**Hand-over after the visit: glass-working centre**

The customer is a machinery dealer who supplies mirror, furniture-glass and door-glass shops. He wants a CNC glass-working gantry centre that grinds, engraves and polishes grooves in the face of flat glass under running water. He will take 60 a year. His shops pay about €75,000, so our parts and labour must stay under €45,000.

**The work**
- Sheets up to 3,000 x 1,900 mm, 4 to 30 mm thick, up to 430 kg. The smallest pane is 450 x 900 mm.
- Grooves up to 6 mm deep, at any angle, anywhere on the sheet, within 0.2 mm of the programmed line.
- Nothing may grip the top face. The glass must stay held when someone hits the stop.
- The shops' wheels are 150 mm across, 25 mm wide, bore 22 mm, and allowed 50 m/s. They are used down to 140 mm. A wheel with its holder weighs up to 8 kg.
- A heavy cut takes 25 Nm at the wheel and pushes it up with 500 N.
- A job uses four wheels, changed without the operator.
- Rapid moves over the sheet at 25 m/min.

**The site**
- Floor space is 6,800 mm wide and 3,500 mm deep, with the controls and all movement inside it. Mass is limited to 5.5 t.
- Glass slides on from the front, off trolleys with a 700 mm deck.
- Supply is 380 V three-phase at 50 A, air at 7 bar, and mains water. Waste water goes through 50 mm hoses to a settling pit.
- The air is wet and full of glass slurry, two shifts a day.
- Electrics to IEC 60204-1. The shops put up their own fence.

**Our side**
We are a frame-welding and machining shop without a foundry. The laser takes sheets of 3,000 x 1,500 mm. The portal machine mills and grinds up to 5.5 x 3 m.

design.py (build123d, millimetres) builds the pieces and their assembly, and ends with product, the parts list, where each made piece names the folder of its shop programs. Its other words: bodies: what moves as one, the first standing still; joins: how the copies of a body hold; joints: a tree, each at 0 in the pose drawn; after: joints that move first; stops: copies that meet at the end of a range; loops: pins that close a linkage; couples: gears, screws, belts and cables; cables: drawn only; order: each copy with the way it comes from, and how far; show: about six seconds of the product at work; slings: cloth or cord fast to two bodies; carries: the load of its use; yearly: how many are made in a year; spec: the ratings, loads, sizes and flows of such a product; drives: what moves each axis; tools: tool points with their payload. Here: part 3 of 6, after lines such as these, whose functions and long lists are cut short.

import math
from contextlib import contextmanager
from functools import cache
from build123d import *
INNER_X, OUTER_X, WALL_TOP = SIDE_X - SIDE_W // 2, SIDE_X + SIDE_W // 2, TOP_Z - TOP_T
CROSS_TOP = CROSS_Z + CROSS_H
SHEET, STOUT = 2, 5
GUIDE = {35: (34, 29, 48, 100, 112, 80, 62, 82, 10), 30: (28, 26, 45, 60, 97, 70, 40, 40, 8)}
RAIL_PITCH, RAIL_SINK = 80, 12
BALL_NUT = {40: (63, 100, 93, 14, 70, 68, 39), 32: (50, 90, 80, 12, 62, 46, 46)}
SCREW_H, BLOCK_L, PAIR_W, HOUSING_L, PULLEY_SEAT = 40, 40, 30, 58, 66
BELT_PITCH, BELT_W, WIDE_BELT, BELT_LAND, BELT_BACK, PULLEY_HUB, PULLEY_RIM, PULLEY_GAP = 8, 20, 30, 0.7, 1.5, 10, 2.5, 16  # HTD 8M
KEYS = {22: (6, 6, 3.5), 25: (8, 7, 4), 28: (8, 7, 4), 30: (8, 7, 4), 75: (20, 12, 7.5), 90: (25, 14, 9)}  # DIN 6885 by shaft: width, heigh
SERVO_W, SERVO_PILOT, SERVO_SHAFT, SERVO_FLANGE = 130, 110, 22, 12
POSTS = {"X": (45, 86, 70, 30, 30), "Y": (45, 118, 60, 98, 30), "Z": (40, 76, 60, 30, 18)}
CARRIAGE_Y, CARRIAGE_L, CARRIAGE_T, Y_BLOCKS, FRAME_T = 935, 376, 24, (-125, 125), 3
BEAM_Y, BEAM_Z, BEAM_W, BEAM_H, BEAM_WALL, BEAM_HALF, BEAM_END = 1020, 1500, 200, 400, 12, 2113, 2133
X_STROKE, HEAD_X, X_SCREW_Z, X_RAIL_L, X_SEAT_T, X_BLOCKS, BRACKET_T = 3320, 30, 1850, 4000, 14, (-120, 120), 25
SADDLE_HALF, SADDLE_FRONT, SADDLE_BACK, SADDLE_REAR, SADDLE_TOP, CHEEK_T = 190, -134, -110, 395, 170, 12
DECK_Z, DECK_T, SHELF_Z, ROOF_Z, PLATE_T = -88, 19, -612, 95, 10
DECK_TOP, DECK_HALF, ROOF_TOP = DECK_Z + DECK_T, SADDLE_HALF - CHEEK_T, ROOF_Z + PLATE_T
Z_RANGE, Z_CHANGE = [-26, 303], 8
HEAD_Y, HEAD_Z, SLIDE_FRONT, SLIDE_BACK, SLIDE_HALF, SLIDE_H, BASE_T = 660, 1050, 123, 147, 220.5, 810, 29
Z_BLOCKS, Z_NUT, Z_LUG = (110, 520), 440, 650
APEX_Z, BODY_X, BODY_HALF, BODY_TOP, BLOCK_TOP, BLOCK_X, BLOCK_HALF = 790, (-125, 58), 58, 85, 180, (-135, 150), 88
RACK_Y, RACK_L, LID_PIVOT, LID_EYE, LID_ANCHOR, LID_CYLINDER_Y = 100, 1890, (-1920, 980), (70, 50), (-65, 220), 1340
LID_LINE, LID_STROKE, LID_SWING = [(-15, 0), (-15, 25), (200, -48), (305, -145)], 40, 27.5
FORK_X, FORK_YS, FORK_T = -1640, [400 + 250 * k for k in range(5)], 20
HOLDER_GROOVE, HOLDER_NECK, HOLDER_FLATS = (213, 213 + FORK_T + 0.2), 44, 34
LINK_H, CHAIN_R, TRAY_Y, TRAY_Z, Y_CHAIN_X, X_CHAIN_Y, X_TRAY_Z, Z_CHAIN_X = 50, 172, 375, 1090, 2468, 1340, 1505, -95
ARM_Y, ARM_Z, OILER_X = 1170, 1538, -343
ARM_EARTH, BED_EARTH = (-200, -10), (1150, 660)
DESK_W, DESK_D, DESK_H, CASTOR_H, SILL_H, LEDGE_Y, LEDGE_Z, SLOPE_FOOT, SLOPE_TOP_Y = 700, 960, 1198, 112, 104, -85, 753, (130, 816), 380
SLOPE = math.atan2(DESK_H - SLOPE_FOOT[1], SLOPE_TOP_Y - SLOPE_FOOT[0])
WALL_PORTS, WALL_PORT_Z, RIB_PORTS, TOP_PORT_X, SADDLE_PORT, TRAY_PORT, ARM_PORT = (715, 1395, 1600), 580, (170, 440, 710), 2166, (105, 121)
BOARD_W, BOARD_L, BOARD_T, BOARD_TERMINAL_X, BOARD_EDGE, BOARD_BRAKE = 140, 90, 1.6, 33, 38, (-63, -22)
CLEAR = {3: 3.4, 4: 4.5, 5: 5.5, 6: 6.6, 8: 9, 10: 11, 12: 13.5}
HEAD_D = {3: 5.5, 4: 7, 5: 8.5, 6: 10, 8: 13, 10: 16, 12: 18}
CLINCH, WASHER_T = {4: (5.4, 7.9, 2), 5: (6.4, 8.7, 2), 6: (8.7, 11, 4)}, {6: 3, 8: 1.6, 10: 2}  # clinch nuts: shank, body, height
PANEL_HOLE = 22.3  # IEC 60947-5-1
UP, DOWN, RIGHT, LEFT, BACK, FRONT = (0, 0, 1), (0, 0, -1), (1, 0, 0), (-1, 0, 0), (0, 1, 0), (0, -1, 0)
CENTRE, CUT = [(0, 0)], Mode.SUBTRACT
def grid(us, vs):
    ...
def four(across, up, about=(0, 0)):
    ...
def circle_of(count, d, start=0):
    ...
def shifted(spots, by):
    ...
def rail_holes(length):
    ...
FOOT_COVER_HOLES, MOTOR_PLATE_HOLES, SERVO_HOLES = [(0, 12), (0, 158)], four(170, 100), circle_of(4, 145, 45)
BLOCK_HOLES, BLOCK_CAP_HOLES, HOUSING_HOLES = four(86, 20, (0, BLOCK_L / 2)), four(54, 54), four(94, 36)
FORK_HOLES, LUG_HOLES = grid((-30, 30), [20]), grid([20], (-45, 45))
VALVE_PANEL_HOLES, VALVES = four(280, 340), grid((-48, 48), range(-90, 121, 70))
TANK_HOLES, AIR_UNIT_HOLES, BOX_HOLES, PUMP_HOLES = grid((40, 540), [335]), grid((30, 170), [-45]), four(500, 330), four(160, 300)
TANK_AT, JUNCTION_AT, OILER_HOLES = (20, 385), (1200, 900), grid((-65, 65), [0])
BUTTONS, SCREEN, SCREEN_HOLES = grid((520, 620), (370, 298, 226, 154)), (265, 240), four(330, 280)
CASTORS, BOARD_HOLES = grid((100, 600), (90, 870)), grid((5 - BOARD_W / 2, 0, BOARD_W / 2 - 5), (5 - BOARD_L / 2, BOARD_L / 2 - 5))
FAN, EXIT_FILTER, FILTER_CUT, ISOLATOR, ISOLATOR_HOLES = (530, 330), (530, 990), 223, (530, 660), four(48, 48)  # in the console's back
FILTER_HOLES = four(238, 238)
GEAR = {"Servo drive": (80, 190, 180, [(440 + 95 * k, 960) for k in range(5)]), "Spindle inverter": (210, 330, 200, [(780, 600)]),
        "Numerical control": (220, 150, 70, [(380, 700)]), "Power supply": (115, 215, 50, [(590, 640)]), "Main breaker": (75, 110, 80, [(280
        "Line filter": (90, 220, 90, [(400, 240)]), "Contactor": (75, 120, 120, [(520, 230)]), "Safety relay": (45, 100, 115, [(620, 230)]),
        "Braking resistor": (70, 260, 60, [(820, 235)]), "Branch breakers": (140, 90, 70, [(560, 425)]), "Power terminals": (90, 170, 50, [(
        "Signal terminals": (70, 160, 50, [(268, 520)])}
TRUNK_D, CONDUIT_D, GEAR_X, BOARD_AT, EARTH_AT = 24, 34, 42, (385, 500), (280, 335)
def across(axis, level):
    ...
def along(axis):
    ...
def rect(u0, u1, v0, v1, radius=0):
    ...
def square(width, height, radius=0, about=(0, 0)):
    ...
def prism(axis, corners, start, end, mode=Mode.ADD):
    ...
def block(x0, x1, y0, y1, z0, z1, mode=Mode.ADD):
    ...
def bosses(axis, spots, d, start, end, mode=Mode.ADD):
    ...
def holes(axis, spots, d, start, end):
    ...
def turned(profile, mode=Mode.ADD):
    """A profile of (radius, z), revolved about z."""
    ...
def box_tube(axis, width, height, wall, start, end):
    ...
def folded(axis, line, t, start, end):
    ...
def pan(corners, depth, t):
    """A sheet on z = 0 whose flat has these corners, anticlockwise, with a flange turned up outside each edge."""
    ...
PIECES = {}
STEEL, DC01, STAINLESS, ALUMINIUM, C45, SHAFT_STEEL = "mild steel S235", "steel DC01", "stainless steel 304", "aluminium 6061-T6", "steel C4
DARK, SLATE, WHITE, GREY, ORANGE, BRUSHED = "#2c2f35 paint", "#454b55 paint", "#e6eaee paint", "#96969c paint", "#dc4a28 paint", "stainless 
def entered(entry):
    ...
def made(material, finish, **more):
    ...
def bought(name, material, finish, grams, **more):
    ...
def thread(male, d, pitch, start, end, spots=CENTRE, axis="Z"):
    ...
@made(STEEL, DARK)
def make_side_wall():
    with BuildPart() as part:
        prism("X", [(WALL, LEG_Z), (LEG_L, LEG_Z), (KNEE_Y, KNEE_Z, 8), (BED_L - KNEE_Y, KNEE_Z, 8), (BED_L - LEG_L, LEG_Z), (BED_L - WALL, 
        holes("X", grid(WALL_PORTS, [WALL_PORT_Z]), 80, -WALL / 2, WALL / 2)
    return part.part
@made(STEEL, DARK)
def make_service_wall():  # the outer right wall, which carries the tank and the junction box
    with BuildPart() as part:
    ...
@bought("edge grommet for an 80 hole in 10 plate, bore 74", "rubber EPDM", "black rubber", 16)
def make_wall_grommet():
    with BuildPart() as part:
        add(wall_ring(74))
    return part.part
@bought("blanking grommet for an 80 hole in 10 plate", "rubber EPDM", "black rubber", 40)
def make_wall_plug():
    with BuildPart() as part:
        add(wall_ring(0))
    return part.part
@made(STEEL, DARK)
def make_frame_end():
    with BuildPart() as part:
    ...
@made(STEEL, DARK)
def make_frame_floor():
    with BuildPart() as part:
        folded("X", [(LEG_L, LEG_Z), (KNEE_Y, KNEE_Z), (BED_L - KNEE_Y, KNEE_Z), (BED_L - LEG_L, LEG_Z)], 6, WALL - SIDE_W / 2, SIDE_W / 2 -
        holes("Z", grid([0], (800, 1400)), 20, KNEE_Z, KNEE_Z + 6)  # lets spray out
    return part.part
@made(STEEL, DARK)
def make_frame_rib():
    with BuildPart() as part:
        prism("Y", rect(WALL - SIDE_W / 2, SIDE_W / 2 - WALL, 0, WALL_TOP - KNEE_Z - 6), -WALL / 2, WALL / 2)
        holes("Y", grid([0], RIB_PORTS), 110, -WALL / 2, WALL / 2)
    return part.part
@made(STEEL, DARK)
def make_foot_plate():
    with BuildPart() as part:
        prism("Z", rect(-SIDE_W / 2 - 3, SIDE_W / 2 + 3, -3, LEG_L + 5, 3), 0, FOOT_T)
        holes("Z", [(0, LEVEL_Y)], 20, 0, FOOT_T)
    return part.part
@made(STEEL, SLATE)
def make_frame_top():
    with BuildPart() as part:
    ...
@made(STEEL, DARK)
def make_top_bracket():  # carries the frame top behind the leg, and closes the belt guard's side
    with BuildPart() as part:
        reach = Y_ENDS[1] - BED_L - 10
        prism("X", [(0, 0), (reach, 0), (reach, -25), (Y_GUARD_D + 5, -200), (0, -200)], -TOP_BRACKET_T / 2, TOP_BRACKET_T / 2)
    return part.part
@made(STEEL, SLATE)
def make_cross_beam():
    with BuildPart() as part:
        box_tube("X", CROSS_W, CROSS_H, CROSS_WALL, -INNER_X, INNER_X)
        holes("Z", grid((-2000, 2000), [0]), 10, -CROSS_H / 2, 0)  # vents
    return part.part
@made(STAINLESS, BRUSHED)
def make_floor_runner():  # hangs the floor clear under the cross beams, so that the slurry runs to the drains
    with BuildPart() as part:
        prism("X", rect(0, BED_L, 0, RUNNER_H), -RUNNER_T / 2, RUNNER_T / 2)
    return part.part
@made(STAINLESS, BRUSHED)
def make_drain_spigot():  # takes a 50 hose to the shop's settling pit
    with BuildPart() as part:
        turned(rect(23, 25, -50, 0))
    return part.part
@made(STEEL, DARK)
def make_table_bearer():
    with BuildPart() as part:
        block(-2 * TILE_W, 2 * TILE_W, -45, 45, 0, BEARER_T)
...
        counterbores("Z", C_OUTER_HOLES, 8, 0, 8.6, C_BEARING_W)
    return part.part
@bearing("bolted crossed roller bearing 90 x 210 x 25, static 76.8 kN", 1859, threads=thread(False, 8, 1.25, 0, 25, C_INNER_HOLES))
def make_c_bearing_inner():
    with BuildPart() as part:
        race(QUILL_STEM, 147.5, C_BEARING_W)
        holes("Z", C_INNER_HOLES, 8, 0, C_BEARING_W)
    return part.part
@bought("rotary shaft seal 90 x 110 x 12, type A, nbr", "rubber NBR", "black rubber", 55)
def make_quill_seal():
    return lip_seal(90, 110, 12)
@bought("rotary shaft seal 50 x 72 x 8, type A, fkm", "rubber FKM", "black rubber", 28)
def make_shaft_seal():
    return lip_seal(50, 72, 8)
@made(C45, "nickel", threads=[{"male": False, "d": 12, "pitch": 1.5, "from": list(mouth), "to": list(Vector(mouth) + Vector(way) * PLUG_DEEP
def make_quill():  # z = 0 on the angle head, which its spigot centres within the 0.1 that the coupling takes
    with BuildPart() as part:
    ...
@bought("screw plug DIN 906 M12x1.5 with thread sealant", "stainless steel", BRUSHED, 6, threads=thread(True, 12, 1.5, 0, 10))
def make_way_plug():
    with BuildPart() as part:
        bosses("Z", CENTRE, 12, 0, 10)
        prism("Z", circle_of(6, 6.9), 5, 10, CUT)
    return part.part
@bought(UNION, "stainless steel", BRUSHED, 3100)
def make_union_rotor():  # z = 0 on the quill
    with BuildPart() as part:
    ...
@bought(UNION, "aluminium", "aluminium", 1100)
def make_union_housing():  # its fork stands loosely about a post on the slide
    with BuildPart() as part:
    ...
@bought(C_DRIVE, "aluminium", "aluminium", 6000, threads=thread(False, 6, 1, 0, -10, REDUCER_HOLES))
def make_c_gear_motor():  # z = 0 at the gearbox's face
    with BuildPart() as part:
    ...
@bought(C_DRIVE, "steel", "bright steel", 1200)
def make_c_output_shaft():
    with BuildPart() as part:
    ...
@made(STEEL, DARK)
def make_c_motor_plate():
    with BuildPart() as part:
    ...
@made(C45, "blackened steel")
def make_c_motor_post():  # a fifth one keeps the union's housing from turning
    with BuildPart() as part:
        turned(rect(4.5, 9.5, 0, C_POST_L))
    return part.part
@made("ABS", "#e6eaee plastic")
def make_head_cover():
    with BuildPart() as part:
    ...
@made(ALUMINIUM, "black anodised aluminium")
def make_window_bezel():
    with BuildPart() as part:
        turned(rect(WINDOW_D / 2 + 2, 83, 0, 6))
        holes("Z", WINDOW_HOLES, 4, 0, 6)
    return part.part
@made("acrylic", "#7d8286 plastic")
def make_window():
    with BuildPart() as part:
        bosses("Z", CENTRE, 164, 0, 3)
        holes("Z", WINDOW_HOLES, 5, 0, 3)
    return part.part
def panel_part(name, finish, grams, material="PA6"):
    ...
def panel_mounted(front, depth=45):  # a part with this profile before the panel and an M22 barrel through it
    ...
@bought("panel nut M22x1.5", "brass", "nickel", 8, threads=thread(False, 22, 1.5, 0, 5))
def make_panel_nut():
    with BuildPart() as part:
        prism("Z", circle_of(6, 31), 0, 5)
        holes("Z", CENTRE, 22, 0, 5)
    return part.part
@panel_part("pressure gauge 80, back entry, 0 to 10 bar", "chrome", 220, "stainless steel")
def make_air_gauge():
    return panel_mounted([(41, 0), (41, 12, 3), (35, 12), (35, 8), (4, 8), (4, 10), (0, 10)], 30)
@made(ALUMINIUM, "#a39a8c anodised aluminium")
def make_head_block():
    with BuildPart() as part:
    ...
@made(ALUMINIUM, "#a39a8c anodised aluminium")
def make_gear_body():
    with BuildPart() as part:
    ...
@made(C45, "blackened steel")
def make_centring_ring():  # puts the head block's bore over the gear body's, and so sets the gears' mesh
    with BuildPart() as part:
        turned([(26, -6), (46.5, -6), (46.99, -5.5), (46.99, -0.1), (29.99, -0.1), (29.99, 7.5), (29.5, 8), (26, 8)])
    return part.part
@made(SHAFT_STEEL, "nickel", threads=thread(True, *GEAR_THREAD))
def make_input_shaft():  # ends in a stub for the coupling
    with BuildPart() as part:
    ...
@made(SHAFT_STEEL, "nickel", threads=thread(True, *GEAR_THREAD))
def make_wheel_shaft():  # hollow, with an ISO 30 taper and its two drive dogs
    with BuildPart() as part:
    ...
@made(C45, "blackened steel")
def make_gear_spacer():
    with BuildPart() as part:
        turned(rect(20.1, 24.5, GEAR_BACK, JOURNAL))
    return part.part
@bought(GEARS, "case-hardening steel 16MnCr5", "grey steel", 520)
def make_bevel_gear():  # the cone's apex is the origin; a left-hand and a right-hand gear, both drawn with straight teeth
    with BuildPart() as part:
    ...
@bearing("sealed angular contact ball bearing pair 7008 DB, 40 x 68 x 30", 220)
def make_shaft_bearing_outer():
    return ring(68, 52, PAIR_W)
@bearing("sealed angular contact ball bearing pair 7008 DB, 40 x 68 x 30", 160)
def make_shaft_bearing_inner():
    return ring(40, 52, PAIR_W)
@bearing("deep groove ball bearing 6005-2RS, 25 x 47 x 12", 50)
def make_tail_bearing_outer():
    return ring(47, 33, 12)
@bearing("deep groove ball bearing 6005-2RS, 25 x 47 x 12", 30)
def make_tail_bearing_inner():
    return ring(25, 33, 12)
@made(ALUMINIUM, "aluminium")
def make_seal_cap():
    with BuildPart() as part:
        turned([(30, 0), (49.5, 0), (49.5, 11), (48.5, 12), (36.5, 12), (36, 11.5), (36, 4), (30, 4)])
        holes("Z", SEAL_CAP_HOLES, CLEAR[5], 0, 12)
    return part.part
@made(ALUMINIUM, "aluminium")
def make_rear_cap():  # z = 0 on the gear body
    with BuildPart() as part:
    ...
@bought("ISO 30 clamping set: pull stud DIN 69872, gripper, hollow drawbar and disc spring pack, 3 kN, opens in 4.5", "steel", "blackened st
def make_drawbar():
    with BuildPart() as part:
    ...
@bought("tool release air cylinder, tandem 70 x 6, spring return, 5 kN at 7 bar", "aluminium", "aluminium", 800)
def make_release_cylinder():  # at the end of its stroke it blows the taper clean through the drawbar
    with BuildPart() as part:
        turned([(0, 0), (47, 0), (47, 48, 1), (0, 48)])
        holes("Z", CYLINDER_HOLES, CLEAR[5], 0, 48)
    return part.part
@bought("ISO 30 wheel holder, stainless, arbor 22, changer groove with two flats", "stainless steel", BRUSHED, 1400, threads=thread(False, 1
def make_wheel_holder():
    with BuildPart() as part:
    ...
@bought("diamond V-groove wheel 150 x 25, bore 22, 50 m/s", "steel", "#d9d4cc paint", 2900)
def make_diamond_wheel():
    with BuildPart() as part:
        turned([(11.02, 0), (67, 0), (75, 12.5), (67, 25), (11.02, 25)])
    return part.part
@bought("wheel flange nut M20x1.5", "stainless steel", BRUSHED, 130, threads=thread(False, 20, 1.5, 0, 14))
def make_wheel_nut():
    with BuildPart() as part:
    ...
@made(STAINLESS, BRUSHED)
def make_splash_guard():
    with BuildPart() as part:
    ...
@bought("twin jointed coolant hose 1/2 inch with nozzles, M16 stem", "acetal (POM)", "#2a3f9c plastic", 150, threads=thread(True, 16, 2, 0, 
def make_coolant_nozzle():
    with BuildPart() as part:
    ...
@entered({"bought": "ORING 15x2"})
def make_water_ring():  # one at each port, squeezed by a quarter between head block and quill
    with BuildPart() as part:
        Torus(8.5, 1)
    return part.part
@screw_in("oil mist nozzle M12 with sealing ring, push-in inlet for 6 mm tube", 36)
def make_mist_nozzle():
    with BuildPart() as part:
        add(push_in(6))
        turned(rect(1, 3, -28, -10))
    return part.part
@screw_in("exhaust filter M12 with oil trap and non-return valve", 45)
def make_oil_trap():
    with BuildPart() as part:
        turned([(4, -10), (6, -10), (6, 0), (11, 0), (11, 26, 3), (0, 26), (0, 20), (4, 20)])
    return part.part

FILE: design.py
def chain_pins(first, last, bend_x, standing=0):
    """The pins of a chain that runs from (first, 0) toward -x, turns up at bend_x and ends at last: those of its fixed run, with so many links of the bend, and the rest."""
    middle = Vector(bend_x, CHAIN_R)
    reach = Vector(*last) - middle
    sweep = math.pi - math.atan2(reach.Y, reach.X) + math.asin(CHAIN_R / reach.length)
    bend = [middle + Vector(-math.sin(sweep * k / 8), -math.cos(sweep * k / 8)) * CHAIN_R for k in range(9)]
    runs = []
    for a, b in ((Vector(first, 0), bend[0]), (bend[-1], Vector(*last))):
        count = round((b - a).length / 66)
        runs.append([a + (b - a) * (k / count) for k in range(count)] + [b])
    return runs[0] + bend[1:standing + 1], bend[standing:] + runs[1][1:]


def chain(pins, width, outer_first):  # links between the pins, and an end bracket with two feet at the last one
    with BuildPart() as part:
        for k, (a, b) in enumerate(zip(pins, pins[1:])):
            half, angle = width / 2 - 2 - 5 * ((k + outer_first + 1) % 2), math.degrees(math.atan2((b - a).Y, (b - a).X))
            with BuildSketch(Plane.XY.offset(half - 5), Plane.XY.offset(-half)):
                with Locations((a + b) / 2):
                    SlotCenterToCenter((b - a).length, LINK_H - 1, rotation=angle)
            extrude(amount=5)
            with Locations(Location((a + b) / 2, angle)):
                with GridLocations(1, LINK_H - 8, 1, 2):
                    Box(14, 5, 2 * half - 2)
        for side in (-1, 1):  # pivot caps
            bosses("Z", [(p.X, p.Y) for p in pins[1:-1]], 24, side * (width / 2 - 3), side * width / 2)
        x, y = pins[-1].X, pins[-1].Y
        block(x + 5, x + 30, y - LINK_H / 2, y + LINK_H / 2, -width / 2, width / 2)
        block(x, x + 30, y - 19, y + 19, 12 - width / 2, width / 2 - 12, CUT)
        for side in (-1, 1):
            block(x + 30, x + 70, y - LINK_H / 2, y + 5 - LINK_H / 2, side * 38, side * width / 2)
        holes("Y", shifted(LUG_HOLES, (x + 30, 0)), CLEAR[6], y - LINK_H, y + LINK_H)
    return part.part


Y_CHAIN_Z, X_CHAIN_Z = TRAY_Z + 4 + LINK_H / 2, X_TRAY_Z + 4 + LINK_H / 2
Y_PINS = chain_pins(1330, (ARM_Y - 72, ARM_Z - Y_CHAIN_Z), 600)
X_PINS = chain_pins(-100, (HEAD_X - SADDLE_HALF, X_SCREW_Z + ROOF_TOP + LINK_H / 2 - X_CHAIN_Z), -1290)
Z_PINS = chain_pins(0, (X_SCREW_Z + SADDLE_TOP + 20 - HEAD_Z - Z_LUG, 2 * CHAIN_R), 0, 8)


def energy_chain(name, grams):
    return bought(f"energy chain {name}, bend radius {CHAIN_R}, with end brackets", "PA6-GF30", "#24262a plastic", grams)


@energy_chain("185 x 50, 1850 long", 2600)
def make_y_chain_fixed_run():
    return chain(Y_PINS[0][::-1], 185, False)


@energy_chain("185 x 50, 1850 long", 4000)
def make_y_chain_moving_run():
    return chain(Y_PINS[1], 185, True)


@energy_chain("130 x 50, 2900 long", 3400)
def make_x_chain_fixed_run():
    return chain(X_PINS[0][::-1], 130, False)


@energy_chain("130 x 50, 2900 long", 4800)
def make_x_chain_moving_run():
    return chain(X_PINS[1], 130, True)


@energy_chain("118 x 50, 900 long", 1700)
def make_z_chain_fixed_run():
    return chain(Z_PINS[0][::-1], 118, False)


@energy_chain("118 x 50, 900 long", 800)
def make_z_chain_moving_run():
    return chain(Z_PINS[1], 118, True)


@made(STEEL, SLATE)
def make_y_chain_tray():
    with BuildPart() as part:
        folded("Y", [(0, 48), (0, 0), (272, 0), (272, 60)], 4, 0, 1400)
        prism("Z", square(170, 100, 15, (Y_CHAIN_X - OUTER_X, TRAY_PORT - 15 - TRAY_Y)), 0, 4, CUT)
        holes("Z", [(Y_CHAIN_X - OUTER_X + v, Y_PINS[0][0].X + 30 + u - TRAY_Y) for u, v in LUG_HOLES], CLINCH[6][0], 0, 4)
    return part.part


X_TRAY_LINE, X_TRAY_ENDS = [(0, 60), (0, 0), (300, 0), (300, 50)], (-1990, 100, 1890)


@made(STEEL, WHITE)
def make_cable_tray():  # carries the cables from the chain arm to the X chain
    with BuildPart() as part:
        folded("X", X_TRAY_LINE, 4, *X_TRAY_ENDS[1:])
    return part.part


@made(STEEL, WHITE)
def make_x_chain_tray():
    with BuildPart() as part:
        folded("X", X_TRAY_LINE, 4, *X_TRAY_ENDS[:2])
        holes("Z", shifted(LUG_HOLES, (X_PINS[0][0].X + 30, X_CHAIN_Y - BEAM_Y - BEAM_W / 2)), CLINCH[6][0], 0, 4)
    return part.part


@made(STEEL, SLATE)
def make_chain_arm():  # x = 0 at the chain's middle
    with BuildPart() as part:
        block(-525, 222, -20, 20, -35, 35)
        holes("Z", shifted(OILER_HOLES, (OILER_X, 0)), 6, 17, 35)
        holes("Y", [ARM_EARTH], 6, 2, 20)
        with BuildSketch(Plane.XZ):
            SlotOverall(*ARM_PORT)
        extrude(amount=20, both=True, mode=CUT)
    return part.part


@made(STEEL, SLATE)
def make_chain_ledge():  # y = 0 at the chain's last pin
    with BuildPart() as part:
        block(-95, 95, 0, 72, -PLATE_T, 0)
        holes("Z", [(v, 30 + u) for u, v in LUG_HOLES], 6, -PLATE_T, 0)
    return part.part


@made(STEEL, SLATE)
def make_arm_spacer():
    with BuildPart() as part:
        box_tube("Y", 90, 40, 5, 0, ARM_Y - BEAM_Y - BEAM_W / 2)
    return part.part


@bought("electric central lubricator 24 V 30 W, 2 litres, with level switch", "PC", "#d8d8dc plastic", 2900)
def make_lubricator():
    with BuildPart() as part:
        block(-75, 75, -12, 20, 0, 6)
        prism("Z", rect(-50, 50, -12, 90, 12), 0, 170)
        prism("Z", rect(-42, 30, -12, 80, 8), 170, 270)
        holes("Z", OILER_HOLES, CLEAR[6], 0, 6)
    return part.part


# ---- Tool rack, from the lid's pivot
@made(STEEL, DARK)
def make_rack_end():
    with BuildPart() as part:
        wall, floor, fork = -INNER_X - LID_PIVOT[0], CROSS_TOP - LID_PIVOT[1], FORK_X - LID_PIVOT[0]
        prism("Y", [(wall + 150, floor), (fork, floor), (fork, -180), (180, -65), (10, 10, 6), (wall + 150, 10, 6)], -4, 4)
        holes("Y", CENTRE, 8, -4, 4)
    return part.part


@made(STAINLESS, BRUSHED)
def make_fork_bar():
    with BuildPart() as part:
        block(-25, 0, RACK_Y + 12, RACK_Y + RACK_L - 12, 0, 40)
        holes("X", [p for y in FORK_YS for p in shifted(FORK_HOLES, (y, 0))], 6, -25, 0)
    return part.part


@made("acetal (POM)", "white plastic")
def make_tool_fork():  # its faces hold a holder level between its flanges, and its flanks hold its flats
    with BuildPart() as part:
        floor, top, flank = APEX_Z + Z_CHANGE - HOLDER_NECK / 2 - CROSS_TOP, 165, HOLDER_FLATS / 2 + 0.05
        half = [(55, 2, 3), (55, top, 4), (27, top), (flank, top - 10), (flank, floor, 8)]
        prism("X", half + [(-c[0], *c[1:]) for c in half[::-1]], 0, FORK_T)
        holes("X", FORK_HOLES, CLEAR[6], 0, FORK_T)
    return part.part


@made(DC01, WHITE)
def make_rack_lid():
    with BuildPart() as part:
        folded("Y", LID_LINE[::-1], 1.5, FRAME_T, RACK_L - FRAME_T)
    return part.part


@made(DC01, WHITE)
def make_lid_end():
    with BuildPart() as part:
        prism("Y", [(*LID_LINE[1], 3), (LID_LINE[1][0], LID_LINE[2][1] - 4, 3), (LID_LINE[2][0], LID_LINE[2][1] - 4), LID_LINE[2]], 0, FRAME_T)
        holes("Y", CENTRE, 10.2, 0, FRAME_T)
    return part.part


@made(STEEL, WHITE)
def make_lid_lug():
    with BuildPart() as part:
        (x0, z0), (x1, z1) = LID_LINE[1:3]
        foot = [(x, z0 + (x - x0) * (z1 - z0) / (x1 - x0)) for x in (30, 110)]
        prism("Y", [*foot, (LID_EYE[0] + 13, LID_EYE[1] + 13, 10), (LID_EYE[0] - 13, LID_EYE[1] + 13, 10)], 0, 8)
        holes("Y", [LID_EYE], 8, 0, 8)
    return part.part


@made(STEEL, WHITE)
def make_lid_stiffener():  # spreads the cylinder's pull along the lid
    with BuildPart() as part:
        box_tube("Y", 80, 20, SHEET, 30, RACK_L - 30)
    return part.part


@made(STEEL, DARK)
def make_cylinder_bracket():
    with BuildPart() as part:
        wall = -INNER_X - LID_PIVOT[0]
        prism("Y", [(wall, 60), (LID_ANCHOR[0] + 14, 150, 10), (LID_ANCHOR[0] + 14, LID_ANCHOR[1] + 14, 12), (LID_ANCHOR[0] - 22, LID_ANCHOR[1] + 14, 12), (LID_ANCHOR[0] - 22, 158, 6), (wall, 158)], 0, 8)
        holes("Y", [LID_ANCHOR], 8, 0, 8)
    return part.part


def shoulder_screw(length):
    with BuildPart() as part:
        turned([(0, -8), (4, -8), (4, 0), (5, 0), (5, length), (8, length), (8, length + 7), (0, length + 7)])
        prism("Z", circle_of(6, 5.8), length + 3, length + 7, CUT)
    return part.part


@bought("shoulder screw 10 x 4.5, M8", "stainless steel", BRUSHED, 16, threads=thread(True, 8, 1.25, 0, -8))
def make_lid_pivot():
    return shoulder_screw(4.5)


@bought("shoulder screw ISO 7379 10 x 16, M8, hardened", "steel", "blackened steel", 23, threads=thread(True, 8, 1.25, 0, -8))
def make_cylinder_pivot():
    return shoulder_screw(16)


LID_CYLINDER, LID_SPAN = "round air cylinder 32 x 40 with rod eye and exhaust throttles, 480 N at 7 bar", math.dist(LID_EYE, LID_ANCHOR)


@bought(LID_CYLINDER, "aluminium", "black paint", 330)
def make_lid_cylinder_barrel():  # z = 0 at its rear eye
    with BuildPart() as part:
        prism("Y", rect(-12, 12, -12, 54, 10), -7.7, 7.7)
        bosses("Z", CENTRE, 38, 50, 150)
        turned([(0, 99 - LID_STROKE), (16, 99 - LID_STROKE), (16, 114), (6.03, 114), (6.03, 150), (0, 150)], CUT)
        holes("Y", CENTRE, 10.1, -8, 8)
    return part.part


@bought(LID_CYLINDER, "stainless steel", "chrome", 170)
def make_lid_cylinder_rod():
    with BuildPart() as part:
        turned([(0, 99), (15.97, 99), (15.97, 114), (6, 114), (6, LID_SPAN - 12), (0, LID_SPAN - 12)])
        prism("Y", rect(-11, 11, LID_SPAN - 24, LID_SPAN + 11, 8), -7.7, 7.7)
        holes("Y", [(0, LID_SPAN)], 10.1, -8, 8)
    return part.part


# ---- Vacuum, air and water on the right side
VALVE_BOX_LINE = [(-170, 464), (-170, 70), (-45, 0), (0, 0)]


@made(DC01, WHITE)
def make_valve_box():
    with BuildPart() as part:
        folded("X", VALVE_BOX_LINE, SHEET, -158, 158)
        prism("Y", square(220, 310, 8, (0, 270)), -171, -167, CUT)
        holes("Y", shifted(VALVE_PANEL_HOLES, (0, 270)), CLINCH[4][0], -171, -167)
    return part.part


@made(DC01, WHITE)
def make_valve_box_side():
    with BuildPart() as part:
        prism("X", [*VALVE_BOX_LINE, (0, VALVE_BOX_LINE[0][1])], -SHEET / 2, SHEET / 2)
    return part.part


@made(DC01, WHITE)
def make_valve_panel():
    with BuildPart() as part:
        prism("Z", square(304, 364, 3), -SHEET, 0)
        holes("Z", VALVES, PANEL_HOLE, -SHEET, 0)
        holes("Z", VALVE_PANEL_HOLES, CLEAR[4], -SHEET, 0)
    return part.part


@panel_part("three-way panel ball valve for 10 mm tube, vents when shut, red butterfly handle", "#b8263a paint", 140, "brass")
def make_vacuum_valve():
    with BuildPart() as part:
        add(panel_mounted([(14, 0), (14, 5), (9, 7), (9, 22), (0, 22)]))
        prism("X", [(-8, 10), (8, 10), (24, 18, 3), (24, 30, 3), (0, 23), (-24, 30, 3), (-24, 18, 3)], -4, 4)
    return part.part


TANK_W, TANK_L, TANK_H, TANK_PUMP, JUNCTION_GLANDS = 328, 580, 310, (150, 90), [(42, 120), (92, 120)]
JUNCTION_FLOOR_GLANDS, JUNCTION_PLUG = grid([55], (20, 100)), (118, 30)
TANK_PORTS, TANK_INLET, TANK_SCREWS = grid((110, 150, 190), [265]), (280, 250), grid([240], (17, TANK_L - 17))


@made(STAINLESS, "#d2d5d8 paint")
def make_tank_shell():
    with BuildPart() as part:
        folded("X", [(0, TANK_H), (0, 0), (TANK_L, 0), (TANK_L, TANK_H)], SHEET, FRAME_T, TANK_W - SHEET)
        holes("Y", [(205, 205)], PANEL_HOLE, 0, SHEET)
        holes("Y", [*TANK_PORTS, TANK_INLET], PANEL_HOLE, TANK_L - SHEET, TANK_L)
    return part.part


@made(STAINLESS, "#d2d5d8 paint")
def make_tank_back():
    with BuildPart() as part:
        prism("X", rect(0, TANK_L, 0, TANK_H + 45, 5), 0, FRAME_T)
        holes("X", TANK_HOLES, CLEAR[8], 0, FRAME_T)
    return part.part


@made(STAINLESS, "#d2d5d8 paint")
def make_tank_side():
    with BuildPart() as part:
        prism("X", [(0, TANK_H), (0, 0, 5), (TANK_L, 0, 5), (TANK_L, TANK_H)], TANK_W - SHEET, TANK_W)
    return part.part


@made(STAINLESS, "#d2d5d8 paint")
def make_tank_top():
    with BuildPart() as part:
        block(FRAME_T + 1, TANK_W, 0, TANK_L - 0.5, TANK_H, TANK_H + STOUT)
        holes("Z", [TANK_PUMP], 92, TANK_H, TANK_H + STOUT)
        holes("Z", four(90, 90, TANK_PUMP), 5, TANK_H, TANK_H + STOUT)
        holes("Z", TANK_SCREWS, CLEAR[6], TANK_H, TANK_H + STOUT)
    return part.part


@made(STAINLESS, "#d2d5d8 paint")
def make_tank_lug():
    with BuildPart() as part:
        prism("Z", square(60, 30), -STOUT, 0)
        holes("Z", CENTRE, 5, -STOUT, 0)
    return part.part


@panel_part("compact float valve for the water main, with gasket", "white plastic", 90)
def make_float_valve():
    return panel_mounted([(16, 0), (16, 4), (10, 4), (10, 24), (0, 24)], 60)


@bought("membrane grommet for a 22 hole, for 8 to 16", "rubber EPDM", "black rubber", 3)
def make_tank_grommet():
    with BuildPart() as part:
        turned([(8, -4), (14, -4), (14, -SHEET), (PANEL_HOLE / 2, -SHEET), (PANEL_HOLE / 2, 0), (14, 0), (14, 2), (8, 2)])
    return part.part


@made(STAINLESS, "#7f888d paint")
def make_tank_gusset():
    with BuildPart() as part:
        prism("Y", [(FRAME_T, -25), (240, -25), (240, 0), (105, 160), (FRAME_T, 160)], 0, FRAME_T)
    return part.part


@bought("submersible water pump 380 V 0.37 kW, 30 l/min at 2.5 bar, two outlets with throttle taps, one with a 24 V solenoid valve", "stainless steel", BRUSHED, 7500)
def make_water_pump():
    with BuildPart() as part:
        prism("Z", square(110, 110, 10), 0, 5)
        turned([(0, -280), (45, -280), (45, 0), (36, 5), (36, 45, 10), (0, 45)])
        bosses("X", [(0, 28)], 30, -85, 85)
        bosses("Z", grid((-70, 70), [0]), 20, 28, 62)
        holes("Z", four(90, 90), CLEAR[5], 0, 5)
    return part.part


@panel_part("water level sight glass 50 with gasket", "black plastic", 30)
def make_sight_glass():
    return panel_mounted([(25, 0), (25, 5, 2), (17, 5), (17, 3), (0, 3)], 18)


@made(STEEL, WHITE)
def make_air_unit_plate():
    with BuildPart() as part:
        prism("Y", rect(0, 240, -195, 4, 3), -STOUT, 0)
        holes("Y", AIR_UNIT_HOLES, 5, -STOUT, 0)
    return part.part


@bought("air filter, regulator and oil mist lubricator G3/8 with gauge, 10 bar", "aluminium", "#c9c9c4 paint", 1100)
def make_air_unit():
    with BuildPart() as part:
        prism("Y", rect(20, 180, -100, -35, 4), -3, 0)
        holes("Y", AIR_UNIT_HOLES, CLEAR[5], -3, 0)
        for x in (65, 138):
            prism("Z", square(58, 62, 6, (x, -34)), -120, -70)
        bosses("Z", grid((65, 138), [-36]), 44, -210, -120)
        bosses("Z", [(65, -36)], 36, -70, -8)
        bosses("Z", [(65, -36)], 12, -228, -210)
        bosses("Z", [(138, -36)], 18, -70, -45)
        bosses("X", [(-36, -95)], 22, 20, 225)
        bosses("Y", [(65, -95)], 48, -92, -60)
    return part.part


@bought("junction box IP65 550 x 300 x 150 with terminals, two pump starters with overload relays, three 24 V solenoid valves and glands", "steel", WHITE, 14000,
        threads=thread(False, 25, 1.5, -275, -260, [JUNCTION_PLUG], "Y"))
def make_junction_box():
    with BuildPart() as part:
        prism("X", square(550, 300, 6), 0, 140)
        prism("X", square(556, 306, 8), 140, 155)
        for y in (-250, 250):
            prism("X", square(30, 354, 4, (y, 0)), 0, 3)
        holes("X", BOX_HOLES, CLEAR[8], 0, 3)
        bosses("Y", JUNCTION_GLANDS, 46, -290, -275)
        bosses("Z", JUNCTION_FLOOR_GLANDS, 46, -165, -150)
        holes("Y", [JUNCTION_PLUG], 25, -275, -260)
    return part.part


@bought("blanking plug M25x1.5 with gasket", "PA6", "black plastic", 9, threads=thread(True, 25, 1.5, 0, -10))
def make_blanking_plug():
    with BuildPart() as part:
        turned([(0, -10), (12.5, -10), (12.5, 0), (17, 0), (17, 5, 2), (0, 5)])
        block(-12, 12, -1, 1, 3, 5, CUT)
    return part.part


@made(STEEL, DARK)
def make_pump_shelf():
    with BuildPart() as part:
        folded("Y", [(0, 150), (0, 0), (290, 0)], 8, -230, 230)
        holes("Z", shifted(PUMP_HOLES, (160, 0)), 8, 0, 8)
    return part.part


@bought("water ring vacuum pump 380 V 2.35 kW, 80 m3/h, with float trap and non-return valve on its intake", "cast iron", "#3d5a80 paint", 56000)
def make_vacuum_pump():
    with BuildPart() as part:
        prism("Z", square(190, 330, 8), 0, 12)
        block(-50, 50, -130, 130, 12, 50)
        bosses("Y", [(0, 125)], 180, -60, 130)
        bosses("Y", [(0, 125)], 210, -135, -60)
        bosses("Z", grid((-50, 50), [-100]), 44, 125, 255)
        bosses("Z", [(-50, -100)], 90, 255, 400)
        block(-45, 45, 0, 90, 200, 250)
        holes("Z", PUMP_HOLES, CLEAR[8], 0, 12)
    return part.part


# ---- Console, from its lower front left corner
DESK_LINE = [(DESK_D, DESK_H - 50), (DESK_D, DESK_H), (SLOPE_TOP_Y, DESK_H), SLOPE_FOOT, (LEDGE_Y, SLOPE_FOOT[1]), (LEDGE_Y, LEDGE_Z), (-50, LEDGE_Z)]
DESK_SIDE = [(0, 0, 5), (DESK_D, 0, 5), *((y, z, 4) for y, z in DESK_LINE[1:-1]), (0, LEDGE_Z)]
DOOR_DEEP, DOOR_SWINGS, FRONT_LOCK, SIDE_LOCK, USB_PORT, DESK_GLANDS = 16, (150, 155), (625, 425), (235, 640), (85, 680), grid((210, 290, 370, 450, 560), [90])


@made(DC01, WHITE)
def make_console_base():
    with BuildPart() as part:
        folded("X", [(0, SILL_H + 15), (0, 0), (DESK_D, 0), DESK_LINE[0]], SHEET, SHEET, DESK_W - SHEET)
        holes("Z", CASTORS, CLEAR[12], 0, SHEET)
        for spot in (FAN, EXIT_FILTER):
            prism("Y", square(FILTER_CUT, FILTER_CUT, 3, spot), DESK_D - SHEET, DESK_D, CUT)
            holes("Y", shifted(FILTER_HOLES, spot), CLINCH[4][0], DESK_D - SHEET, DESK_D)
        holes("Y", [ISOLATOR], 12, DESK_D - SHEET, DESK_D)
        holes("Y", shifted(ISOLATOR_HOLES, ISOLATOR), CLEAR[4], DESK_D - SHEET, DESK_D)
        holes("Y", DESK_GLANDS, 40.5, DESK_D - SHEET, DESK_D)
    return part.part


@made(DC01, WHITE)
def make_console_hood():
    with BuildPart() as part:
        folded("X", DESK_LINE, SHEET, SHEET, DESK_W - SHEET)
        with BuildSketch(Plane((0, *SLOPE_FOOT), x_dir=RIGHT, z_dir=(0, -math.sin(SLOPE), math.cos(SLOPE)))):
            with Locations(SCREEN):
                RectangleRounded(310, 260, 4)
                with Locations(*SCREEN_HOLES):
                    Circle(CLEAR[4] / 2)
            with Locations(*BUTTONS):
                Circle(PANEL_HOLE / 2)
        extrude(amount=5, both=True, mode=CUT)
    return part.part


@made(DC01, WHITE)
def make_console_left_side():
    with BuildPart() as part:
        prism("X", DESK_SIDE, 0, SHEET)
    return part.part


@made(DC01, WHITE)
def make_console_right_side():
    with BuildPart() as part:
        prism("X", DESK_SIDE, 0, SHEET)
        prism("X", [(190, 80, 10), (900, 80, 10), (900, 1115, 10), (415, 1115, 10), (190, 780, 10)], 0, SHEET, CUT)
        holes("X", [USB_PORT], PANEL_HOLE, 0, SHEET)
    return part.part


@made(DC01, WHITE)
def make_door_frame():  # stands on the sill and closes the cabinet up to the hood
    with BuildPart() as part:
        half = [(42, LEDGE_Z - 20, 8), (42, SILL_H + 15, 0), (SHEET, SILL_H + 15, 0), (SHEET, SLOPE_FOOT[1] - SHEET, 0)]
        prism("Y", half + [(DESK_W - x, z, radius) for x, z, radius in half[::-1]], 0, SHEET)
    return part.part


@made(STEEL, WHITE)
def make_castor_bar():
    with BuildPart() as part:
        block(20, DESK_W - 20, -25, 25, 0, 15)
        holes("Z", sorted({(x, 0) for x, _ in CASTORS}), 12, 0, 15)
    return part.part


FRONT_DOOR = [(14, 7 - LEDGE_Z), (DESK_W - 6, 7 - LEDGE_Z), (DESK_W - 6, -SILL_H - 4), (14, -SILL_H - 4)]
SIDE_DOOR = [(145, -58), (145, -800), (392, -1140), (930, -1140), (930, -58)]


@made(DC01, GREY)
def make_front_door():  # its face lies on z = 0; y points down
    with BuildPart() as part:
        pan(FRONT_DOOR, DOOR_DEEP, 1.5)
        holes("Z", [(FRONT_LOCK[0], -FRONT_LOCK[1])], PANEL_HOLE, 0, SHEET)
    return part.part


@made(DC01, "#b0b0b3 paint")
def make_side_door():  # its face lies on z = 0; y points down
    with BuildPart() as part:
        pan(SIDE_DOOR, DOOR_DEEP, 1.5)
        holes("Z", [(SIDE_LOCK[0], -SIDE_LOCK[1])], PANEL_HOLE, 0, SHEET)
    return part.part


def door_gasket(corners):
    with BuildPart() as part:
        with BuildSketch(Plane.XY.offset(1.5)):
            face = Polygon(*corners, align=None, mode=Mode.PRIVATE)
            offset(face, -1, kind=Kind.INTERSECTION, mode=Mode.ADD)
            offset(face, -11, kind=Kind.INTERSECTION, mode=CUT)
        extrude(amount=DOOR_DEEP - 1.5)
    return part.part


@bought("self-adhesive soft EPDM foam gasket 10 x 20, 2600 long", "foam", "black rubber", 55)
def make_front_door_gasket():
    return door_gasket(FRONT_DOOR)


@bought("self-adhesive soft EPDM foam gasket 10 x 20, 3550 long", "foam", "black rubber", 75)
def make_side_door_gasket():
    return door_gasket(SIDE_DOOR)


DOOR_HINGE = "weld-on lift-off hinge, teardrop section, 50 long"


@bought(DOOR_HINGE, "mild steel S235", GREY, 18)
def make_hinge_pin():
    with BuildPart() as part:
        turned([(0, -25), (5, -21), (5, 0), (2.97, 0), (2.97, 17), (2, 18), (0, 18)])
        block(3.5, 6, -3, 3, -21, 0)
    return part.part


@bought(DOOR_HINGE, "mild steel S235", GREY, 10)
def make_hinge_socket():
    with BuildPart() as part:
        turned([(3, 0), (5, 0), (5, 21), (0, 25), (0, 19), (3, 19)])
        block(3.5, 6, -3, 3, 0, 21)
    return part.part

@panel_part("swing-handle cabinet lock with tongue", "chrome", 160, "zinc")
def make_door_lock():
    with BuildPart() as part:
        add(panel_mounted([(12, 0), (12, 8), (0, 8)], 19))
        prism("Z", square(30, 120, 12), 0, 5)
        prism("Z", square(16, 80, 6, (0, -12)), 5, 10)
    return part.part


@bought("swing-handle cabinet lock with tongue", "steel", "zinc steel", 25)
def make_lock_tongue():
    with BuildPart() as part:
        prism("Z", rect(-9, 55, -9, 9, 4), -22, -19)
    return part.part


@bought("swivel castor 80 x 26 with total brake, M12 stem, 80 kg", "zinc steel", "#b9b3a0 paint", 420, threads=thread(True, 12, 1.75, 0, 20))
def make_castor():
    with BuildPart() as part:
        turned([(0, 20), (6, 20), (6, 0), (26, 0), (28, -18), (0, -18)])
        prism("X", [(-26, -16), (28, -16), (42, -82, 10), (14, -82, 10)], -19, 19)
        block(-16, 16, -40, 60, -90, -24, CUT)
        block(-14, 14, 26, 70, -23, -20)  # brake pedal
        bosses("X", [(28, 40 - CASTOR_H)], 80, -13, 13)
        fillet(part.edges().filter_by(GeomType.CIRCLE).group_by(SortBy.RADIUS)[-1], 6)
        bosses("X", [(28, 40 - CASTOR_H)], 12, -23, 23)
    return part.part


@bought("panel monitor 15 inch, 24 V 25 W", "ABS", "#6b7078 plastic", 3200, threads=thread(False, 4, 0.7, 0, 7, SCREEN_HOLES))
def make_monitor():
    with BuildPart() as part:
        prism("Z", square(356, 306, 4), 0, 9)
        prism("Z", square(306, 256, 4), -45, 0)
        prism("Z", square(316, 250), 7, 9, CUT)
        holes("Z", SCREEN_HOLES, 4, 0, 7)
    return part.part


@bought("panel monitor 15 inch, 24 V 25 W", "glass", "#33434c plastic", 300)
def make_monitor_glass():
    with BuildPart() as part:
        prism("Z", square(313, 247), 7, 8.5)
    return part.part


PUSH_BUTTON = [(14.5, 0), (14.5, 10), (12, 10), (12, 14, 2), (0, 14)]


@panel_part("industrial push button 22 mm, momentary, 1 NO, green", "#3f9c8a plastic", 40)
def make_start_button():
    return panel_mounted(PUSH_BUTTON)


@panel_part("industrial push button 22 mm, momentary, 1 NC, red", "#8e2440 plastic", 40)
def make_stop_button():
    return panel_mounted(PUSH_BUTTON)


@panel_part("domed LED signal light for a 22 hole, 24 V 0.5 W, red", "#a81c45 plastic", 25)
def make_power_lamp():
    return panel_mounted([(16, 0), (16, 14, 6), (0, 14)])


@panel_part("emergency stop button 22 mm, 40 mm head, twist release, 2 NC", "#e0454a plastic", 60)
def make_emergency_stop():
    return panel_mounted([(15, 0), (15, 11), (10, 11), (10, 20), (20, 20), (20, 36, 7), (0, 39)])


@panel_part("key-operated enabling switch for a 22 hole, 24 V 3 A", "chrome", 70)
def make_key_switch():
    with BuildPart() as part:
        add(panel_mounted(PUSH_BUTTON))
        prism("X", rect(-11, 11, 13, 40, 5), -1, 1)
    return part.part


@panel_part("panel socket 22 mm with two USB ports", "#cfd2d4 plastic", 45)
def make_usb_socket():
    with BuildPart() as part:
        add(panel_mounted([(12, 0), (12, 4), (0, 4)]))
        prism("Z", square(64, 76, 5), 0, 9)
        for x in (-15, 15):
            prism("Z", square(14, 40, 0, (x, 0)), 5, 9, CUT)
    return part.part


@bought("three-phase plug IEC 60309, 400 V 63 A, 5 pins", "PA6", "red plastic", 750)
def make_mains_plug():
    with BuildPart() as part:
        turned([(0, 0), (20, 0), (24, 40), (42, 90), (42, 160), (55, 160), (55, 180), (35, 180), (35, 240), (31, 240), (31, 185), (0, 185)])
        bosses("Z", circle_of(5, 36.5), 8, 185, 236)
    return part.part


def gland(bore):
    with BuildPart() as part:
        turned([(0, -12), (20, -12), (20, 0), (22, 0), (22, 40, 4), (0, 40)])
        prism("Z", circle_of(6, 57), 0, 8)
        holes("Z", CENTRE, bore, -12, 40)
    return part.part


@bought("cable gland with strain relief, M40x1.5, for 19 to 28", "PA6", "black plastic", 50, threads=thread(True, 40, 1.5, 0, -12))
def make_cable_gland():
    return gland(TRUNK_D)


@bought("conduit gland IP66, M40x1.5, for corrugated conduit 34 x 29", "PA6", "black plastic", 40, threads=thread(True, 40, 1.5, 0, -12))
def make_conduit_gland():
    return gland(CONDUIT_D)


@bought("lock nut for cable gland M40x1.5", "PA6", "black plastic", 8, threads=thread(False, 40, 1.5, 0, 7))
def make_gland_nut():
    with BuildPart() as part:
        prism("Z", circle_of(6, 57), 0, 7)
        holes("Z", CENTRE, 40, 0, 7)
    return part.part


@bought("earth lug, ring M6 with serrated washer, 10 mm2", "copper", "nickel", 6)
def make_earth_lug():
    with BuildPart() as part:
        prism("Z", rect(-6, 6, -6, 26, 5), 0, 2)
        bosses("Y", [(0, 4)], 8, 12, 26)
        holes("Z", CENTRE, 6.4, 0, 2)
    return part.part


def louvred_filter(depth):  # z = 0 on the cabinet's outside
    with BuildPart() as part:
        prism("Z", square(255, 255, 6), 0, 5)
        prism("Z", square(FILTER_CUT - 1, FILTER_CUT - 1, 4), -25, 0)
        bosses("Z", CENTRE, 200, -depth, 0)
        for y in range(-90, 91, 20):
            prism("Z", square(200, 10, 0, (0, y)), -5, 5, CUT)
        holes("Z", FILTER_HOLES, CLEAR[4], 0, 5)
    return part.part


@bought("filter fan IP54 255 x 255 with gasket, 24 V 55 W, 300 m3/h through its exit filter", "ABS", "light grey plastic", 1900)
def make_fan():  # carries 1.2 kW of losses away at 12 K, and keeps the cabinet over the shop's pressure
    return louvred_filter(110)


@bought("exit filter IP54 255 x 255 with gasket", "ABS", "light grey plastic", 500)
def make_exit_filter():
    return louvred_filter(25)


MAIN_ISOLATOR = "main isolator for panel mounting, 4 poles, 400 V 63 A, IP65 red and yellow handle for three padlocks"


@bought(MAIN_ISOLATOR, "PA6", "light grey plastic", 330, threads=thread(False, 4, 0.7, -SHEET, -12, ISOLATOR_HOLES))
def make_isolator_switch():  # z = 0 on the cabinet's outside
    with BuildPart() as part:
        prism("Z", square(90, 90, 4), -75, -SHEET)
        holes("Z", ISOLATOR_HOLES, 4, -12, -SHEET)
    return part.part


@bought(MAIN_ISOLATOR, "PA6", "red plastic", 70)
def make_isolator_handle():
    with BuildPart() as part:
        prism("Z", square(66, 66, 5), 0, 4)
        bosses("Z", CENTRE, 54, 4, 16)
        prism("Z", square(14, 54, 5), 16, 36)
        bosses("Z", CENTRE, 8, -SHEET, 0)
        holes("X", grid((-16, 0, 16), [26]), 8, -7, 7)
        holes("Z", ISOLATOR_HOLES, CLEAR[4], 0, 4)
    return part.part


def gear_holes(name):
    return grid([0], (-GEAR[name][1] / 2 - 9, GEAR[name][1] / 2 + 9))


GEAR_HOLES = [p for name, (*_, spots) in GEAR.items() for spot in spots for p in shifted(gear_holes(name), spot)]


@made(DC01, WHITE)
def make_mounting_plate():
    with BuildPart() as part:
        folded("Z", [(SHEET, 215), (GEAR_X, 215), (GEAR_X, 920), (SHEET, 920)], FRAME_T, 70, 1090)
        prism("X", [(200, 860), (260, 860), (380, 1090), (200, 1090)], 0, GEAR_X, CUT)
        holes("X", GEAR_HOLES, CLINCH[5][0], 0, GEAR_X)
        holes("X", shifted(BOARD_HOLES, BOARD_AT), 3, 0, GEAR_X)
        holes("X", [EARTH_AT], CLINCH[6][0], 0, GEAR_X)
    return part.part


def switchgear(name):  # a case with two fixing ears and a row of terminals at each end
    with BuildPart() as part:
        width, height, depth, _ = GEAR[name]
        prism("Z", square(width, height, 3), 0, depth)
        prism("Z", square(30, height + 36, 4), 0, 3)
        holes("Z", gear_holes(name), CLEAR[5], 0, 3)
        for end in (-1, 1):
            prism("Z", square(width - 12, 14, 0, (0, end * (height / 2 - 14))), depth, depth + 10)
    return part.part


@bought("servo drive 400 V 1.5 kW, 5.4 A, 17 A peak, with safe torque off", "ABS", "#30343a plastic", 2400)
def make_servo_drive():
    return switchgear("Servo drive")


@bought("spindle inverter 400 V 15 kW, 32 A, with fan and safe torque off", "ABS", "#30343a plastic", 7500)
def make_spindle_inverter():
    return switchgear("Spindle inverter")


@bought("numerical control for five axes with PC, 24 V 40 W", "aluminium", "aluminium", 1800)
def make_numerical_control():
    return switchgear("Numerical control")


@bought("enclosed power supply 230 V to 24 V 350 W, 14.6 A, with fan", "aluminium", "aluminium", 900)
def make_power_supply():
    return switchgear("Power supply")


@bought("main switch and circuit breaker, 3 poles and neutral, 400 V 50 A", "PA6", "light grey plastic", 700)
def make_main_breaker():
    return switchgear("Main breaker")


@bought("line filter, 3 phases and neutral, 400 V 50 A", "aluminium", "aluminium", 1900)
def make_line_filter():
    return switchgear("Line filter")


@bought("contactor, 3 poles, 400 V 50 A, coil 24 V", "PA6", "light grey plastic", 1100)
def make_contactor():
    return switchgear("Contactor")


@bought("circuit breakers on a rail: 3 poles 20 A, 3 poles 10 A, 1 pole 4 A", "PA6", "light grey plastic", 950)
def make_branch_breakers():
    return switchgear("Branch breakers")


@bought("finger-safe terminal blocks on a rail, 800 V 41 A, 28 ways with earth", "PA6", "light grey plastic", 550)
def make_power_terminals():
    return switchgear("Power terminals")


@bought("finger-safe terminal blocks on a rail, three tiers, 90 ways with screen clamps", "PA6", "light grey plastic", 600)
def make_signal_terminals():
    return switchgear("Signal terminals")


@bought("two-channel safety relay 24 V, three instant contacts and three delayed by 1.5 s", "PA6", "yellow plastic", 250)
def make_safety_relay():
    return switchgear("Safety relay")


@bought("braking resistor 32 ohm 1000 W", "aluminium", "aluminium", 1600)
def make_braking_resistor():
    return switchgear("Braking resistor")


@bought("hexagon standoff M3 x 10, male to female", "brass", "nickel", 2, threads=thread(True, 3, 0.5, 0, -6) + thread(False, 3, 0.5, 10, 3))
def make_standoff():
    with BuildPart() as part:
        prism("Z", circle_of(6, 6.3), 0, 10)
        bosses("Z", CENTRE, 3, -6, 0)
        holes("Z", CENTRE, 3, 3, 10)
    return part.part


@made("FR4", "green")
def make_interface_board():  # switches the Z brake and the solenoid valves for the control
    with BuildPart() as part:
        prism("Z", square(BOARD_W, BOARD_L), 0, BOARD_T)
        holes("Z", BOARD_HOLES, 3.2, 0, BOARD_T)
    return part.part


# ---- Screws. Those of the axes and the head, and the slotted nuts, go in with medium thread locker.
@bought("heavy washer DIN 7349, 6.4 x 17 x 3", "stainless steel", BRUSHED, 4.6)
def make_small_washer():
    with BuildPart() as part:
        turned(rect(3.2, 8.5, 0, WASHER_T[6]))
    return part.part


@entered({"bought": "ISO7089 M8"})
def make_large_washer():
    with BuildPart() as part:
        turned(rect(4.2, 8, 0, WASHER_T[8]))
    return part.part


@entered({"bought": "ISO7089 M10"})
def make_motor_washer():
    with BuildPart() as part:
        turned(rect(5.25, 10, 0, WASHER_T[10]))
    return part.part


def clinch_nut(d):
    with BuildPart() as part:
        shank, body, height = CLINCH[d]
        turned([(d / 2, -0.9), (shank / 2, -0.9), (shank / 2, 0), (body / 2, 0), (body / 2, height), (d / 2, height)])
    return part.part


@entered({"bought": "CLINCH M4"})
def make_small_clinch_nut():
    return clinch_nut(4)


@entered({"bought": "CLINCH M5"})
def make_middle_clinch_nut():
    return clinch_nut(5)


@entered({"bought": "CLINCH M6"})
def make_large_clinch_nut():
    return clinch_nut(6)


@entered({"bought": "ISO4035 M20"})
def make_levelling_nut():
    with BuildPart() as part:
        prism("Z", circle_of(6, 34.6), 0, 10)
        holes("Z", CENTRE, 20, 0, 10)
    return part.part


@cache
def cap_screw(d, length):  # ISO 4762
    with BuildPart() as part:
        r = HEAD_D[d] / 2
        turned([(0, -length), (d / 2 - 0.5, -length), (d / 2, 0.5 - length), (d / 2, 0), (r, 0), (r, 0.9 * d), (r - 0.1 * d, d), (0, d)])
        prism("Z", circle_of(6, 0.9 * d), 0.45 * d, d, CUT)
    return part.part


@cache
def button_screw(d, length):  # ISO 7380
    with BuildPart() as part:
        r = {4: 3.8, 5: 4.75, 6: 5.25, 8: 7}[d]
        turned([(0, -length), (d / 2 - 0.5, -length), (d / 2, 0.5 - length), (d / 2, 0), (r, 0), (r, 0.1 * d), (0.8 * r, 0.35 * d), (0.45 * r, 0.55 * d), (0, 0.55 * d)])
        prism("Z", circle_of(6, 0.7 * d), 0.2 * d, d, CUT)
    return part.part


# ---- Assembly, step by step. Each step enters its copies' places, their body, their joins and the way they come in.
PLACES, BODIES, JOINS, ORDER, JOINTS, COUPLES, STOPS, SLINGS = {}, {"bed": []}, [], [[]], [], [], [], []


def at(x=0, y=0, z=0, up=UP, right=None):
    """A place with the piece's z along up and its x along right."""
    return Plane((x, y, z), x_dir=right or (BACK if up[0] else RIGHT), z_dir=up).location


def way_of(place, way):
    return [round(v, 6) for v in Plane(place).from_local_coords(way) - place.position]


def copy_of(body, piece, place):
    PLACES.setdefault(piece, []).append(place)
    name = f"{piece}-{len(PLACES[piece])}"
    BODIES.setdefault(body, []).append(name)
    return name


def step(names, way, travel):
    ORDER[-1].append({"put": names, **({"path": way} if isinstance(way[0], (list, tuple)) else {"from": list(way), "travel": travel})})
    return names


def put(body, piece, place, way=UP, travel=300, **joins):
    name, = step([copy_of(body, piece, place)], way, travel)
    JOINS.extend([other, name, kind] for kind, others in joins.items() for other in others)
    return name


def put_all(copies, way=UP, travel=300):
    return step([copy_of(*c) for c in copies], way, travel)


@contextmanager
def group(name, way=UP, travel=600):
    ORDER.append([])
    yield ORDER[-1]
    steps = ORDER.pop()
    ORDER[-1].append({"group": name, "steps": steps})
    step(["@" + name], way, travel)


def turning(way, travel, then):
    return [[v * travel for v in way], then] if then else way


def names_in(steps):
    return [name for entry in steps for name in entry["put"]]


def seats(frame, side, spots, level):
    """Places at that level of the frame that face its side ("+Z", "-Y" ...), and that way."""
    out = tuple(v * int(side[0] + "1") for v in along(side[1]))
    return [frame * at(*across(side[1], level).from_local_coords(s), out) for s in spots], way_of(frame, out)

def screws(body, d, length, frame, side, spots, level, button=False, travel=None, then=None, washer=False):
    piece = f"{'Button screw' if button else 'Cap screw'} M{d}x{length}"
    PIECES[piece] = {"bought": f"{'ISO7380' if button else 'ISO4762'} M{d}x{length}"}
    places, way = seats(frame, side, spots, level)
    if washer:
        put_all([(body, {6: "Small washer", 8: "Large washer", 10: "Motor washer"}[d], place) for place in places], way, 10)
    return put_all([(body, piece, place * at(z=WASHER_T[d] if washer else 0)) for place in places], turning(way, travel, then), travel or length + 5)


def clinch_nuts(body, sheet, d, *where):
    places, way = seats(*where)
    nuts = put_all([(body, {4: "Small", 5: "Middle", 6: "Large"}[d] + " clinch nut", place) for place in places], way, 60)
    JOINS.extend([nut, sheet, "press"] for nut in nuts)


def chain_nuts(frame, pins):
    return 6, frame, "-Y", shifted(LUG_HOLES, (pins[0][0].X + 30, 0)), -LINK_H / 2 - 4


def weld_with_nuts(body, piece, place, way, onto, *nuts):
    """A sheet gets its clinch nuts under the press, and is then welded on."""
    with group(piece.lower(), way):
        sheet = put(body, piece, place)
        for row in nuts:
            clinch_nuts(body, sheet, *row)
    JOINS.append([onto, sheet, "weld"])
    return sheet


def hinge(name, on, place, **more):
    JOINTS.append({"name": name, "type": "hinge", "on": on, "moves": name, "at": list(place.position), "axis": way_of(place, UP), **more})


def fit_rail(axis, size, length, on, moves, place, blocks):
    """The blocks are pushed along to reach the screws under them."""
    _, *runners = put_all([(on, f"{axis} rail", place)] + [(moves, f"{axis} guide block", place * at(x)) for x in blocks], way_of(place, UP), 100)
    for covered in (False, True):
        screws(on, 8, 30, place, "+Z", [s for s in rail_holes(length) if covered == any(abs(s[0] - x) < 70 for x in blocks)], GUIDE[size][1] - RAIL_SINK)
    ORDER[-1][-1]["aside"] = {name: way_of(place, ({35: 400, 30: 150}[size], 0, 0)) for name in runners}


def fit_stop(body, axis, place):
    """The buffer and the limit switch of a stop post."""
    _, _, buffer_h, switch_h, _ = POSTS[axis]
    put(body, "Limit switch" if axis == "Z" else "Long range switch", place * at(0, 0, switch_h, RIGHT), way_of(place, RIGHT), 40)
    return put(body, "Z buffer" if axis == "Z" else "Buffer", place * at(0, 0, buffer_h, RIGHT), way_of(place, RIGHT), 25)


def fit_bearing(piece, outer, inner, place, way=UP):
    return put_all([(outer, f"{piece} outer", place), (inner, f"{piece} inner", place)], way_of(place, way), 130)


def fit_key(body, d, place):
    piece = {6: "Key", 8: "Shaft key", 25: "Quill key"}[KEYS[d][0]]
    put(body, piece, place * at(d / 2 - KEYS[d][2]), way_of(place, RIGHT), 30)


def fit_ball_screw(axis, d, on, moves, turns, place, span, nut_z):
    """A ball screw with its nut, housing and two bearing blocks, built aside and bolted down."""
    ends = (place, place * at(0, 0, -span, DOWN, LEFT))
    if axis == "Y":
        put_all([(on, "Block shim", end) for end in ends], way_of(place, BACK), 200)
    with group(turns + " unit", way_of(place, BACK), 200):
        shaft, nut = put_all([(turns, f"{axis} ball screw", place), (moves, f"{axis} ball nut", place * at(z=nut_z))])
        housing = put(moves, f"{axis} nut housing", place * at(z=nut_z), way_of(place, DOWN), span + 100)
        screws(moves, 8, 25, place, "+Z", four(*BALL_NUT[d][5:]), nut_z + BALL_NUT[d][3])
        for end in ends:
            put(on, "Bearing block", end, way_of(end, UP), 130)
            fit_bearing("Screw bearing", on, turns, end * at(z=BLOCK_L - PAIR_W))
            put(turns, "Screw lock nut", end * at(z=BLOCK_L), way_of(end, UP), 90)
            put(on, "Bearing cap", end * at(z=BLOCK_L), way_of(end, UP), 90)
            screws(on, 5, 16, end, "+Z", BLOCK_CAP_HOLES, BLOCK_L + 6)
        fit_key(turns, SERVO_SHAFT, place * at(z=PULLEY_SEAT + 20))
        wheel = fit_pulley(turns, "Y pulley" if axis == "Y" else "Motor pulley", place * at(z=PULLEY_SEAT))
    for end in ends:
        screws(on, 8, 80, end, "+Y", BLOCK_HOLES, 26)
    hinge(turns, on, place)
    COUPLES.append({"follows": turns, "drive": axis.lower(), "ratio": -360 / {40: 20, 32: 10}[d], "between": [shaft, nut], "unit": True})
    return wheel, housing


def fit_pulley(body, piece, place, bore=SERVO_SHAFT):
    name = put(body, piece, place, way_of(place, UP), 60)
    put(body, "Set screw", place * at(0, bore / 2 + 10, 5, BACK), way_of(place, BACK), 15)
    return name


def fit_servo(kind, on, turns, place):
    """A servo on the plate that is there, with its pulley."""
    motor = put_all([(on, f"{kind} stator", place), (turns, f"{kind} rotor", place)], way_of(place, DOWN), 100)
    screws(on, 8, 20, place, "-Z", SERVO_HOLES, -SERVO_FLANGE)
    hinge(turns, on, place)
    return motor, fit_pulley(turns, "Motor pulley", place * at(z=PULLEY_GAP))


def place_of(name):
    piece, number = name.rsplit("-", 1)
    return PLACES[piece][int(number) - 1]
